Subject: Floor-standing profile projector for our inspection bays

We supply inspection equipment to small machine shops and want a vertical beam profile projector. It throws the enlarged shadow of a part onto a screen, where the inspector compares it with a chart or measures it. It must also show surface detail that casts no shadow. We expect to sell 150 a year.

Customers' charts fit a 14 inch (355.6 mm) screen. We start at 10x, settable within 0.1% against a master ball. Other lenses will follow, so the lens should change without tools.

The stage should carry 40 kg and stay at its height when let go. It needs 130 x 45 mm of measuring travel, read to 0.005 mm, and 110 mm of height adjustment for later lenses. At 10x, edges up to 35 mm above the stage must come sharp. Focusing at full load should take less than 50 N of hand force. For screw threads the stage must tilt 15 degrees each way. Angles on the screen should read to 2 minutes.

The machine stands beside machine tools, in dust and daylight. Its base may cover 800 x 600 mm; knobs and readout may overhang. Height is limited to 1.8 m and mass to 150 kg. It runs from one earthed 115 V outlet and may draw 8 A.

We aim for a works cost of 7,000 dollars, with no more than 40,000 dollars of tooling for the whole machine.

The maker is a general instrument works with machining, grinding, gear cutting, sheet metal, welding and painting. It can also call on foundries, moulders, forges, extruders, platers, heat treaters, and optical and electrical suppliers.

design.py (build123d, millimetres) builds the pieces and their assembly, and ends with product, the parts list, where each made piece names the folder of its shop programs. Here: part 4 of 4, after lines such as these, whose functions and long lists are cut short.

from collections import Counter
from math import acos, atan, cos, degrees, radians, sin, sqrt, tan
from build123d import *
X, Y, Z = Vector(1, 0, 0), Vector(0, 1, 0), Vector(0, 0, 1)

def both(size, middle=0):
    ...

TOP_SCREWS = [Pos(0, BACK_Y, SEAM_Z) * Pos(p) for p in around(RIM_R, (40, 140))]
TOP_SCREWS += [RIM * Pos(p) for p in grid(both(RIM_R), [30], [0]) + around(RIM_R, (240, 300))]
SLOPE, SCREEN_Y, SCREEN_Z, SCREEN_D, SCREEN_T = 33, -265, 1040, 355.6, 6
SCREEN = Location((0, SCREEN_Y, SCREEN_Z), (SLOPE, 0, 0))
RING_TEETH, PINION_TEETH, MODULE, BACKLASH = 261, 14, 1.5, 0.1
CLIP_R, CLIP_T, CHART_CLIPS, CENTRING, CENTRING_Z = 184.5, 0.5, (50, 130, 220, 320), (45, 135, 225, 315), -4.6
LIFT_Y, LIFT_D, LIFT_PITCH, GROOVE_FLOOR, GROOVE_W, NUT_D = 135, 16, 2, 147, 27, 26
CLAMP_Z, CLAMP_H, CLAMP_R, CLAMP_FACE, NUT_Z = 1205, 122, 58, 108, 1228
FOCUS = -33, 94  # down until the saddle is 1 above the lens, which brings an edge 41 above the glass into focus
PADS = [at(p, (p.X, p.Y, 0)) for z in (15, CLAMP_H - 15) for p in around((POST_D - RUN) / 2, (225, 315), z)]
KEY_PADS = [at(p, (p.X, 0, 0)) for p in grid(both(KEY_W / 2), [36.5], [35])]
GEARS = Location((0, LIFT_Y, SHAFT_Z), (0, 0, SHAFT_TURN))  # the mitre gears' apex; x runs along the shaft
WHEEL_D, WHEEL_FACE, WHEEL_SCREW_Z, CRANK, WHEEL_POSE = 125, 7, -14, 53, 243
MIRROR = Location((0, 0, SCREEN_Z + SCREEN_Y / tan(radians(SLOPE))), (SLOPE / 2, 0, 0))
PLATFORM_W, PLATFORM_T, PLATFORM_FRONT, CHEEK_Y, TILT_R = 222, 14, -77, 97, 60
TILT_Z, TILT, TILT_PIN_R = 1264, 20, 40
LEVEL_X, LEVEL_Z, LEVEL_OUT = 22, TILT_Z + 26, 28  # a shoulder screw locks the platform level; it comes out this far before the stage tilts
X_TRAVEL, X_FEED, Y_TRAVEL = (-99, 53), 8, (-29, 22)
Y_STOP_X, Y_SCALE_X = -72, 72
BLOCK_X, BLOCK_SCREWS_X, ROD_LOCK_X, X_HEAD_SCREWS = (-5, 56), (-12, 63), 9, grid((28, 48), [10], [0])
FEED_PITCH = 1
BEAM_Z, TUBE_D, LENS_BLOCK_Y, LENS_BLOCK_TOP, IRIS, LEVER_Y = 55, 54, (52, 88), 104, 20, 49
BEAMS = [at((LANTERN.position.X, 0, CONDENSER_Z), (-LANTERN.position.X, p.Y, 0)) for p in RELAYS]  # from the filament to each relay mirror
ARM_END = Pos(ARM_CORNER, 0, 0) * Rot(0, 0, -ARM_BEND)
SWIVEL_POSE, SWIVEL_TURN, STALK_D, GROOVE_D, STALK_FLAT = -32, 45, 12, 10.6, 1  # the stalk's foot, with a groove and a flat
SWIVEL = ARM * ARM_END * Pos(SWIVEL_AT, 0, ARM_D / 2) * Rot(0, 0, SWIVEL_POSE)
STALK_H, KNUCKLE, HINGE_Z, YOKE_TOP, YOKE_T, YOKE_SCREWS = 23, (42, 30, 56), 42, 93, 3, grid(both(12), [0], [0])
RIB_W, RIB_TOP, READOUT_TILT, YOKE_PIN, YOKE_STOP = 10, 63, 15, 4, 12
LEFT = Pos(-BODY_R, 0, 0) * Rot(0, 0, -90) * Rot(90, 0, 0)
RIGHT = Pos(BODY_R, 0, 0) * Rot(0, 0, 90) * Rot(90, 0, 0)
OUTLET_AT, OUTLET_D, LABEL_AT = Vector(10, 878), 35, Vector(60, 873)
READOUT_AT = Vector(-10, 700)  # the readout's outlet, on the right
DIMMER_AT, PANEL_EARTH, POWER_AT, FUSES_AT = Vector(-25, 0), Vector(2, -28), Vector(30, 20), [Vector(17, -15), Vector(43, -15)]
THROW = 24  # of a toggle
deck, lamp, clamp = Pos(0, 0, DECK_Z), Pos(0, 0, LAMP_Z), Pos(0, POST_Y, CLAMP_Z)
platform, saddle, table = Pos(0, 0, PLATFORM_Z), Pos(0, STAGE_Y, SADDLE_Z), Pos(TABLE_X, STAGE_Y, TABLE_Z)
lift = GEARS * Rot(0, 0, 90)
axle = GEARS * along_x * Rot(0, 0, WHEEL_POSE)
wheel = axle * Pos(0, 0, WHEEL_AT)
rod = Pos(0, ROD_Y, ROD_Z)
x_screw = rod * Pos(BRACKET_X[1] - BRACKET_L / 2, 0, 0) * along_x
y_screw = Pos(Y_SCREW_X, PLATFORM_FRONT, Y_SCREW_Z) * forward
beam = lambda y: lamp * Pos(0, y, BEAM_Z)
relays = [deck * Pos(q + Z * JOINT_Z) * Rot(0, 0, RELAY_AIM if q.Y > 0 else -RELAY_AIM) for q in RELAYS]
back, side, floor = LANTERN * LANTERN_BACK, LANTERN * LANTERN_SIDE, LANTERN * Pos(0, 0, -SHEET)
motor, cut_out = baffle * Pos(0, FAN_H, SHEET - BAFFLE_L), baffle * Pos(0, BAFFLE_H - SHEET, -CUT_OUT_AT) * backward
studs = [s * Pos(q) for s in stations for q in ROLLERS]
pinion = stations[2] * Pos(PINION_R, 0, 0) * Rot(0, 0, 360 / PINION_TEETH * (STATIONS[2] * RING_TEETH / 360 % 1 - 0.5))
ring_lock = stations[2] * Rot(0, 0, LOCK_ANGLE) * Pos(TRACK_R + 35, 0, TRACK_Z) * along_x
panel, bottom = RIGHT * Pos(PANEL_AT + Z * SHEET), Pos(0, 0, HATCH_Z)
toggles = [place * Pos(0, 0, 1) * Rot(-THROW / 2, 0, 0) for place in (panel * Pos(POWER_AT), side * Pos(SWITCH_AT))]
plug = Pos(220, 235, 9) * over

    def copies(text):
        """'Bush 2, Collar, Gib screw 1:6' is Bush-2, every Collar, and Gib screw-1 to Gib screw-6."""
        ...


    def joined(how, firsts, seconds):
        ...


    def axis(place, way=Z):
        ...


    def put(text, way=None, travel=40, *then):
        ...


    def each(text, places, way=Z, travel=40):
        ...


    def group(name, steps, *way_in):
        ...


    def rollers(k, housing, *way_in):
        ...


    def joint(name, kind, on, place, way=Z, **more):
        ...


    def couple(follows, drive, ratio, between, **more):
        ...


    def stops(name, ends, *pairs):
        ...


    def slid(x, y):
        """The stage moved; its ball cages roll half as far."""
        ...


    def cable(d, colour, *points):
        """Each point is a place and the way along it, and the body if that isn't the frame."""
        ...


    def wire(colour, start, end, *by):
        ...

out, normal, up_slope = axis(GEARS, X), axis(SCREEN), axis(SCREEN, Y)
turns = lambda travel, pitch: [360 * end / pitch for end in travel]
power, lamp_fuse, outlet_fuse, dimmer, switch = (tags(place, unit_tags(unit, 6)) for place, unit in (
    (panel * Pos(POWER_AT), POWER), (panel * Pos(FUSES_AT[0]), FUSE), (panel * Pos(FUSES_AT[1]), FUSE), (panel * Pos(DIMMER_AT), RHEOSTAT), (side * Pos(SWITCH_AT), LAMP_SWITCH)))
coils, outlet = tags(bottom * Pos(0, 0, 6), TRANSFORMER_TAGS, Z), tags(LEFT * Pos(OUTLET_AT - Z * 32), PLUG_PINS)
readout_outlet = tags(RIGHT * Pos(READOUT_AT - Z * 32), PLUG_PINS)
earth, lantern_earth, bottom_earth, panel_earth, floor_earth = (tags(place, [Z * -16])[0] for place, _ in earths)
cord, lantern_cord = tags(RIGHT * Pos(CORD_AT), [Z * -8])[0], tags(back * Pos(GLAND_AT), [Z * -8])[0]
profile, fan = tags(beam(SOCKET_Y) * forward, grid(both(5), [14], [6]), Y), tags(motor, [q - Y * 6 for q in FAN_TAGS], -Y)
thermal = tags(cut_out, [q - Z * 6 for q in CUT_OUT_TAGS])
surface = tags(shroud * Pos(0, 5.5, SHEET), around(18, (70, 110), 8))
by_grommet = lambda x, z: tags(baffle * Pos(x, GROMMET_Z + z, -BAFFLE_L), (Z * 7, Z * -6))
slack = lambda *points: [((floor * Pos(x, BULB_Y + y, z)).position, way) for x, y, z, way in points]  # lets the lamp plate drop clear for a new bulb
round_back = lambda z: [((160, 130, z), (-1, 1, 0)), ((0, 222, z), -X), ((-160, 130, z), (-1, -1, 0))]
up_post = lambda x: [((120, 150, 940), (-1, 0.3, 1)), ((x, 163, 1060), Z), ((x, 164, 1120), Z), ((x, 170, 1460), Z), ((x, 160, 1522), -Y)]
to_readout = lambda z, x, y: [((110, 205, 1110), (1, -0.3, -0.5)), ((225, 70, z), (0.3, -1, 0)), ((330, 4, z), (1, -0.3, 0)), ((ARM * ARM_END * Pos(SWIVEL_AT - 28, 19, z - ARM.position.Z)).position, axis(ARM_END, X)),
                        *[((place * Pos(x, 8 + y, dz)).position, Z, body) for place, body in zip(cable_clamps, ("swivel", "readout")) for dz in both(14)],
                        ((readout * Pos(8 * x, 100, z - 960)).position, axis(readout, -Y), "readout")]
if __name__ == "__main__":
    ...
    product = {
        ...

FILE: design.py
        "joins": [
            *joined("weld", "Foot flange, Top flange", "Shell"), *joined("weld", "Arm", "Arm flange"),  # MIG fillets, stitched on the shell
            *joined("glue", "Mat", "Foot"), *joined("glue", "Ring brush", "Top"), *joined("glue", "Fuse label", "Shell"), *joined("glue", "Nameplate", "Illuminator housing"), *joined("glue", "Felt pad", "Mirror mount"),
            *joined("glue", "Cable clamp", "Knuckle, Readout"), *joined("glue", "Stop pin, Saddle pin", "Sliding clamp, Table, Table, Saddle"), *joined("glue", "X nut", "Feed rod"),
            *joined("glue", "Fold mirror", "Lens tube"), *joined("glue", "Relay mirror", "Mirror holder"), *joined("glue", "Y scale", "Saddle"),  # heat-proof silicone wherever a lamp warms it
            *joined("press", "Bush", "Gear bracket, Top, Gear bracket"), *joined("press", "Focus pin", "Post"),
            *joined("press", "Tab pin", "Table"), *joined("press", "Cage pin", "Cross gib 1:2, Saddle gib"),
            *joined("press", "Gib pin", "Cross gib 1:3, Saddle gib, Table gib 1"), *joined("press", "Gib pin", "Platform, Platform, Saddle, Saddle, Saddle, Table"),
            *joined("press", "Gear pin", "Mitre gear, Thrust collar"), *joined("press", "Gear pin", "Lift screw, Focus shaft, Lift screw"), *joined("press", "Rod pin, Yoke pin, Swivel pin", "Feed rod, Knuckle, Arm"),
            *joined("press", "Roller stud", "Roller housing, Drive housing"), *joined("press", "Roller ring", "Roller stud"),
            *joined("press", "Lens barrel", "Lens mount"), *joined("clamp", "Lens retainer", "Lens barrel, Lens block"), *joined("clamp", "Collimator retainer", "Lens tube"),
            *joined("glue", "Iris", "Lens block"), *joined("press", "Condenser tube", "Illuminator frame"), *joined("clamp", "Condenser retainer", "Condenser tube"),
            *joined("press", "Mirror holder", "Ball rod"), *joined("press", "Dimmer knob", "Rheostat shaft"),
            *joined("press", "Profile bulb, Surface bulb, Illuminator plug, Readout plug", "Profile socket, Surface socket, Outlet"),
            *joined("press", "Terminal boot", "Power switch, Lamp fuse, Outlet fuse, Outlet, Transformer"),  # pins held by spring contacts
            *joined("clamp", "Mirror post", "Hanger"), *[["Stage glass-1", name, "rests"] for name in copies("Levelling screw")]],

        "joints": [
            joint("handwheel", "hinge", "frame", wheel, -Z, range=turns(FOCUS, LIFT_PITCH)),
            joint("handle", "hinge", "handwheel", wheel * Pos(CRANK, 0, 0)),
            joint("lift screw", "hinge", "frame", GEARS, -Z),
            joint("focus", "slide", "frame", clamp, range=FOCUS),
            joint("level lock", "screw", "focus", Pos(LEVEL_X, CHEEK_Y, LEVEL_Z), -Y, pitch=1, range=turns((0, LEVEL_OUT + 2), 1), comes_out=True),
            joint("tilt", "hinge", "focus", Pos(0, CLAMP_FACE, TILT_Z), Y, range=both(TILT), after={"level lock": 360 * LEVEL_OUT}, holds_by=copies("Tilt screw, Platform")),
            joint("y knob", "hinge", "tilt", y_screw, range=turns(Y_TRAVEL, FEED_PITCH)),
            joint("y slide", "slide", "tilt", saddle, Y, range=Y_TRAVEL),
            *[joint(f"y cage {k}", "slide", "tilt", saddle, Y, range=[end / 2 for end in Y_TRAVEL]) for k in (1, 2)],  # the cages roll half as far as their slides, but are not coupled
            joint("rod lock", "screw", "y slide", rod * Pos(ROD_LOCK_X, 0, 0), -Y, pitch=0.8, range=turns((0, 8), 0.8), comes_out=True),
            joint("x slide", "slide", "y slide", rod, X, range=X_TRAVEL, after={"rod lock": 180}, holds_by=copies("Rod lock, Feed rod")),
            *[joint(f"x cage {k}", "slide", "y slide", table, X, range=[end / 2 for end in X_TRAVEL]) for k in (1, 2)],
            joint("x feed", "slide", "x slide", rod, X, range=both(X_FEED)),
            joint("x knob", "hinge", "x feed", x_screw, range=turns(both(X_FEED), FEED_PITCH)),
            joint("ring lock", "screw", "frame", ring_lock, pitch=0.8, range=turns((0, 28), 0.8), comes_out=True),
            joint("ring knob", "hinge", "frame", pinion, after={"ring lock": 180}),
            joint("ring", "hinge", "frame", SCREEN, after={"ring lock": 180}, holds_by=copies("Ring lock, Ring")),
            *[joint(f"roller {k}", "hinge", "frame", place) for k, place in enumerate(studs, 1)],
            *[joint(f"relay {k}", "ball", "frame", place, range={"tilt": both(7), "lean": both(7), "turn": both(30)}, holds_by=copies(f"Pressure pad {k}, Ball rod {k}")) for k, place in enumerate(relays, 1)],
            joint("iris", "hinge", "frame", beam(LEVER_Y), Y, range=both(IRIS), holds_by=copies("Iris, Iris lever")),
            joint("dimmer", "hinge", "frame", panel * Pos(DIMMER_AT), range=both(150), holds_by=copies("Rheostat, Rheostat shaft")),
            joint("power", "hinge", "frame", toggles[0], X, range=(0, THROW), holds_by=copies("Power switch, Power toggle")),
            joint("surface light", "hinge", "frame", toggles[1], X, range=(0, THROW), holds_by=copies("Illuminator switch, Illuminator toggle")),
            joint("swivel", "hinge", "frame", SWIVEL, range=both(SWIVEL_TURN, -SWIVEL_POSE), holds_by=copies("Swivel screw, Stalk")),
            joint("readout", "hinge", "swivel", SWIVEL * Pos(0, 0, HINGE_Z), X, range=both(READOUT_TILT), holds_by=copies("Yoke, Knuckle")),
            joint("fan", "hinge", "frame", motor)],
        "couples": [
            couple("lift screw", "handwheel", 1, "Mitre gear 1, Mitre gear 2"), couple("focus", "lift screw", LIFT_PITCH / 360, "Lift nut, Lift screw"),
            couple("y slide", "y knob", FEED_PITCH / 360, "Y nut, Y screw"), couple("x feed", "x knob", FEED_PITCH / 360, "X nut, X screw"),
            couple("ring", "ring knob", -PINION_TEETH / RING_TEETH, "Ring, Pinion"),
            *[couple(f"roller {k}", "ring", None, f"Roller {k}, Ring", friction=True) for k in range(1, 7)]],
        "stops": [
            *stops("focus", FOCUS, "Sliding clamp, Focus pin 1", "Sliding clamp, Focus pin 2"), *stops("tilt", both(TILT), "Platform, Stop pin 1", "Platform, Stop pin 1"),
            *stops("y slide", Y_TRAVEL, "Saddle pin, Platform", "Saddle pin, Platform"), *stops("x slide", X_TRAVEL, "Stop pin 3, Saddle gib 2", "Stop pin 2, Saddle gib 2"),
            *stops("x feed", both(X_FEED), "X screw, X nut", "Rod bracket 1, Rod pin"), *stops("iris", both(IRIS), "Iris lever, Lamp base", "Iris lever, Lamp base"),
            *stops("swivel", both(SWIVEL_TURN, -SWIVEL_POSE), "Stalk, Swivel pin", "Stalk, Swivel pin"), *stops("readout", both(READOUT_TILT), "Yoke, Yoke pin", "Yoke, Yoke pin")],
        "cables": [
            cable(8, "black", (plug.position + (0, -16, -4.5), -Y), ((270, 130, 8), (0, -1, 0.2)), ((258, 10, 300), Z), (cord[0] + X * 34, -X), cord),
            cable(6, "black", ((RIGHT * Pos(READOUT_AT + (16, 0, 6))).position, Y), ((235, 90, 930), Z), *to_readout(1008, 0, 2.5)[2:]),  # the readout's own cord, which also earths it
            wire("black", cord, power[0]), wire("black", power[1], lamp_fuse[0]), wire("black", lamp_fuse[1], coils[2], ((175, -40, 500), -Z)), wire("white", cord, coils[3]),
            wire("black", power[1], outlet_fuse[0]), wire("black", outlet_fuse[1], outlet[1], *round_back(835)), wire("white", coils[3], outlet[0], ((170, 60, 500), Z), *round_back(825)),
            wire("black", lamp_fuse[1], readout_outlet[1]), wire("white", cord, readout_outlet[0]), wire("green", earth, readout_outlet[2]),
            wire("green", cord, earth), wire("green", earth, bottom_earth), wire("green", earth, panel_earth), wire("green", earth, outlet[2], *round_back(815)),
            wire("red", coils[0], dimmer[0], ((165, -60, 500), Z)), wire("red", dimmer[1], profile[0], *up_post(-2)), wire("blue", coils[1], profile[1], ((150, 90, 500), Z), *up_post(2)),
            cable(6, "black", ((LEFT * Pos(OUTLET_AT + (-16, 0, 6))).position, Y), ((-200, 115, 880), (0.5, 1, 0.1)), ((-150, 186, 960), Z), ((-200, 185, 1036), -X), (lantern_cord[0] + Y * 30, -Y), lantern_cord),
            wire("black", lantern_cord, switch[0]), wire("black", switch[1], thermal[0]), wire("black", thermal[1], surface[0], *by_grommet(1.5, 1), *slack((22, -22, 26, Z))), wire("black", switch[1], fan[0]),
            wire("white", lantern_cord, fan[1]), wire("white", fan[1], surface[1], *by_grommet(-1.5, 1), *slack((-22, -22, 26, Z))), wire("green", lantern_cord, lantern_earth),
            wire("green", lantern_earth, floor_earth, *by_grommet(0, -1.5), *slack((10, 0, 22, -Y), (0, -26, 52, -X), (-14, 0, 54, Y), (-14, 18, 42, -Z), (-9, -8, 32, -Y))),
            cable(4, "black", ((76, -88, 1232), -Z, "y slide"), ((76, -87, 1220), -Z, "y slide"), ((86, -76, 1215), Y, "y slide"), ((86, 90, 1216), Y, "tilt"), ((85, 150, 1170), (0.2, 0.5, -1)), *to_readout(997, -2.2, -2.7)),
            cable(4, "black", ((Y_SCALE_X, 16, 1214), Y, "tilt"), ((Y_SCALE_X, 90, 1216), Y, "tilt"), ((78, 150, 1170), (0.2, 0.5, -1)), *to_readout(1002, 2.2, -2.7))],
        "order": [
            put("Foot"), put("Mat", Z - Y, 200),

            *group("body", [
                put("Shell"), put("Foot flange", -Z), put("Top flange", Z, 150),
                put("Outlet 1", X, 40, Z * 200), put("Outlet screw 1:2, Fuse label", -X), put("Terminal boot 7:8", X, 40, Z * 200), put("Plate nut 5:6", X, 40, Z * 200), put("Cord grip, Earth screw 1", X), put("Earth washer 1", -X, 30, Z * 700), put("Grip nut, Earth nut 1", -X, 30, Z * 700),
                put("Outlet 2", -X, 40, Z * 400), put("Outlet screw 3:4", X), put("Terminal boot 9:10", -X, 40, Z * 400), put("Plate nut 7:8", -X, 40, Z * 400),
                *group("panel", [put("Switch plate"), put("Earth screw 4", X), put("Earth washer 4", -X), put("Earth nut 4", -X),
                                 put("Power switch, Power toggle", -X), put("Lamp fuse, Outlet fuse", -X), put("Rheostat, Rheostat shaft", -X), put("Panel nut 1:4", X), put("Dimmer knob", X), put("Terminal boot 1:6", -X)], X, 70),
                put("Panel screw", X), put("Plate nut 1:4", -X, 60, Z * 250)], Z),
            put("Foot screw", -Z, 120),
            *group("head", [
                put("Top"), put("Bush 2", out),
                *group("lift", [
                    put("Gear bracket"), put("Bush 1", -out, 60), put("Bush 3", -Z), put("Lift bearing, Lift bearing ring", Z),
                    *group("lift screw", [put("Lift screw"), put("Mitre gear 1", -Z, 70), put("Gear pin 1", axis(lift, -X))], Z, 50, -out * 60),
                    put("Thrust collar", -Z), put("Gear pin 3", axis(lift, -X))], -Z, 500),
                put("Bracket screw 1:2", -Z, 25, axis(lift, -X) * 80, Z * -200), put("Bracket screw 3:4", -Z, 200), put("Post", Y, 60),
                *group("hanger", [
                    put("Hanger"), put("Mirror post", axis(MIRROR), 70), put("Pinch screw", X, 50), put("Mirror mount", X, 20, axis(MIRROR) * 60), put("Pivot screw", X, 120),
                    *[put(text, axis(MIRROR)) for text in ("Felt pad, Spacer 1:3", "Main mirror", "Mirror clip", "Mirror screw")]], -Z, 250),
                put("Post screw", -Z, 200, Y * -150), put("Focus pin 1", Y),
                *group("clamp", [put("Sliding clamp"), put("Lift nut, Stop pin 1", -Y, 50), *each("Clamp pad", PADS), *each("Key pad", KEY_PADS, Z, 50), *each("Pad screw", PADS + KEY_PADS)], Z, 250),  # the lift screw is turned to draw it down
                put("Focus pin 2", Y), put("Nut screw", -Z, 20), put("Mitre gear 2", Z, 25, axis(lift, -X) * 80), put("Collar", -Z, 150),
                put("Focus shaft", out, 320), put("Gear pin 2", axis(axle, X), 50), put("Collar screw", -Z, 150),
                *group("wheel", [put("Handwheel"), put("Handle", out), put("Handle stud", out, 60)], out), put("Wheel screw", axis(axle, X), 80),
                *group("arm", [put("Arm flange"), put("Arm", X)], X), put("Arm screw", X, 25)], Z, 650),
            *[put(f"Top screw {k}", axis(place, -Z), 30, Vector(0, SCREEN_Y, 850) - place.position, Z * 400) for k, place in enumerate(TOP_SCREWS, 1)],
            *group("bottom", [put("Bottom plate"), put("Transformer", Z), put("Transformer screw, Earth screw 3", -Z), put("Earth washer 3", Z), put("Earth nut 3", Z), put("Transformer nut, Terminal boot 11:12", Z, 100)], -Z, 200), put("Bottom screw", -Z, 120), put("Ring brush", normal),
            *[step for k, name in ((2, "Roller housing 2"), (3, "Drive housing")) for step in (*rollers(k, name, normal), put(f"Housing bolt {k}", normal))],
            *group("screen", [put("Ring"), put("Screen gasket", normal), put("Screen", normal), *each("Centring screw", [SCREEN * Rot(0, 0, a) for a in CENTRING], X),
                              put("Glass clip, Chart clip", normal), put("Clip screw", normal)], up_slope, 20, normal * 30),
            *rollers(1, "Roller housing 1", up_slope, 8, normal * 25),
            put("Housing bolt 1, Pinion", normal, 30), put("Vernier, Housing cover, Drive cover", normal, 30), put("Stud screw, Ring knob", normal, 25),
            put("Ring knob screw", axis(pinion, X)), put("Ring lock", axis(ring_lock)),
            *group("illuminator", [
                put("Illuminator frame"), *[put(text, -Z, 50) for text in ("Ball rod", "Pressure pad", "Relay spring", "Relay plug")], put("Mirror holder", Z), put("Relay mirror", Z),
                *group("lantern", [
                    put("Illuminator housing"),
                    *group("baffle", [put("Baffle"), put("Grommet", axis(back, -Z)), put("Fan motor, Fan, Cut-out", axis(back, -Y), 100), put("Fan screw", axis(back, -Z)), put("Baffle nut 3", axis(back, Y))],
                           axis(back, -Z), 15, axis(back, -Y) * 110),
                    put("Motor screw, Illuminator grip", axis(back)), put("Baffle nut 1:2", axis(back, -Z), 8, Z * -100),
                    put("Illuminator switch, Illuminator toggle", axis(side, -Z), 24, Z * -40), put("Panel nut 5, Earth screw 2, Nameplate", axis(side)), *[put(text, axis(side, -Z), 14, Z * -60) for text in ("Earth washer 2", "Earth nut 2")],
                    *group("lamp plate", [put("Lamp plate"), put("Earth screw 5", -Z), put("Earth washer 5", Z), put("Earth nut 5", Z),
                                          *group("socket", [put("Shroud"), put("Surface socket", Y, 60), put("Lamp pillar", -Z), put("Surface bulb", Z, 8.5, Y * 60)], Z),
                                          put("Socket screw 3:4", -Z)], -Z, 180),
                    put("Guard", -Z), put("Floor screw", -Z)], -X),
                put("Snout screw", X, 70, Z * 60),
                *[step for k, place in enumerate(BEAMS, 1) for step in group(
                    f"condenser {k}", [put(f"Condenser tube {k}"), put(f"Condenser {k}", axis(place, -Z)), put(f"Condenser retainer {k}", axis(place, -Z))], axis(place), 40)]], Z, 90, X * -300),
            put("Frame screw", Z),
            *group("lens", [put("Lens mount"), put("Lens barrel", Z), put("Projection lens", Z), put("Lens retainer 1", Z)], Z, 90), put("Lens screw", Z, 90),
            *group("stage", [
                put("Platform"), put("Cross gib 1:2, Y head", Z), put("Gib screw 1:6, Y head screw", Z), put("Gib pin 1:4", Z), put("Cage pin 1:2", X), put("Cage pin 3:4", -X), put("Y cage 1", -X), put("Y cage 2", X),
                *group("saddle", [
                    put("Saddle"), put("Cross gib 3:4, Y scale", -Z), put("Gib screw 7:12", -Z), put("Gib pin 5:6", -Z), put("Saddle gib", Z), put("Gib screw 13:20", Z), put("Gib pin 7:10", Z),
                    put("Cage pin 5:6", -Y), put("Cage pin 7:8", Y), put("Y nut", X), put("Y nut screw", X), put("Rod clamp", -Y), put("Rod clamp screw", -Y), put("X head", Z), put("X head screw", -Z)], -Y, 180),
                put("Preload screw 1:2", -X), put("Saddle pin", Z), put("Y screw", -Y, 90), put("Y bracket", -Y, 100), put("Y bracket screw, Feed knob 2", -Y), put("Knob screw 2", X),
                put("X cage 1", -Y, 8, Z * 40), put("X cage 2", Y, 8, Z * 40),
                *group("table", [put("Table"), put("Table gib, Levelling screw", -Z), put("Gib screw 21:28", -Z), put("Gib pin 11:12", -Z), put("Stage glass", Z), put("Glass screw, Preload screw 3:5", Y)], X, 340),
                put("Stop pin 2:3", -Z), *group("rod", [put("Feed rod"), put("X nut", X)], -X, 200), put("Rod pin", Z), put("X screw", X, 90), put("Rod bracket 1", -X, 110), put("Rod bracket 2", X, 60),
                put("Tab pin", -Y), put("X scale", Z), put("Scale screw, Rod lock", -Y), put("Feed knob 1", X), put("Knob screw 1", -Z)], -Y, 400),
            put("Tilt screw, Level lock", -Y, 30, Z * 60), put("Pointer", Z), put("Pointer screw", Z),
            *group("lamphouse", [
                put("Lamp base"), *group("tube", [put("Lens tube"), put("Collimator", -Z), put("Collimator retainer", -Z)], -Z, 100), put("Tube screw", -Y), put("Fold mirror", Z),
                *group("block", [put("Lens block"), put("Heat glass", Y), put("Lens spring", Y), put("Contour lens", Y), put("Lens retainer 2", Y), put("Iris, Iris lever", -Y)], Z, 110), put("Block screw", -Z),
                put("Lamp bracket", Z), put("Lamp foot screw", Z, 70), put("Profile socket", Z), put("Socket screw 1:2", Y), put("Profile bulb", -Y, 7, Z * 80)], Z),
            put("Base screw, Cover sleeve", Z, 100), put("Lamp cover", Z, 110), put("Guard spacer", Z), put("Lamp guard", Z, 160), put("Cover screw", Z, 80),
            *group("stalk", [put("Stalk"), put("Knuckle", Z)], Z), put("Swivel screw", axis(ARM_END, X)), put("Swivel pin", axis(ARM_END, Y)),
            *group("readout", [put("Readout, Readout panel, Readout keys"), put("Yoke", -Z), put("Yoke screw", -Z, 80)], Z, 70),
            put("Yoke bolt, Yoke pin", axis(SWIVEL, -X), 70), put("Yoke nut", axis(SWIVEL, X)), put("Cable clamp", axis(SWIVEL, Y)), put("Illuminator plug", -X), put("Readout plug", X), put("Mains plug", Z)],
        "show": [
            {"light": True, "seconds": 0.4}, {"move": {"handwheel": 60 * 360 / LIFT_PITCH}, "seconds": 1}, {"move": {"handwheel": -10 * 360 / LIFT_PITCH}, "seconds": 1},
            {"move": {"level lock": 360 * LEVEL_OUT}, "seconds": 0.4}, {"move": {"tilt": -TILT}, "seconds": 0.6}, {"move": {"tilt": 0}, "seconds": 0.5}, {"move": {"handwheel": 0, "level lock": 0, "rod lock": 180, "ring lock": 180}, "seconds": 0.4}, {"move": slid(-80, -20), "seconds": 1.2},
            {"move": slid(0, 0) | {"ring knob": 1440}, "seconds": 1.5}],
        "carries": [{"on": ["Stage glass-1"], "newtons": 440}],  # with the stage level
        "spec": {"volts": 115, "watts": 700, "size": [None, None, 1600], "work": [{"drive": "handwheel", "by": "hand", "out": "focus", "travel": 127, "newtons": 440}]},
    }
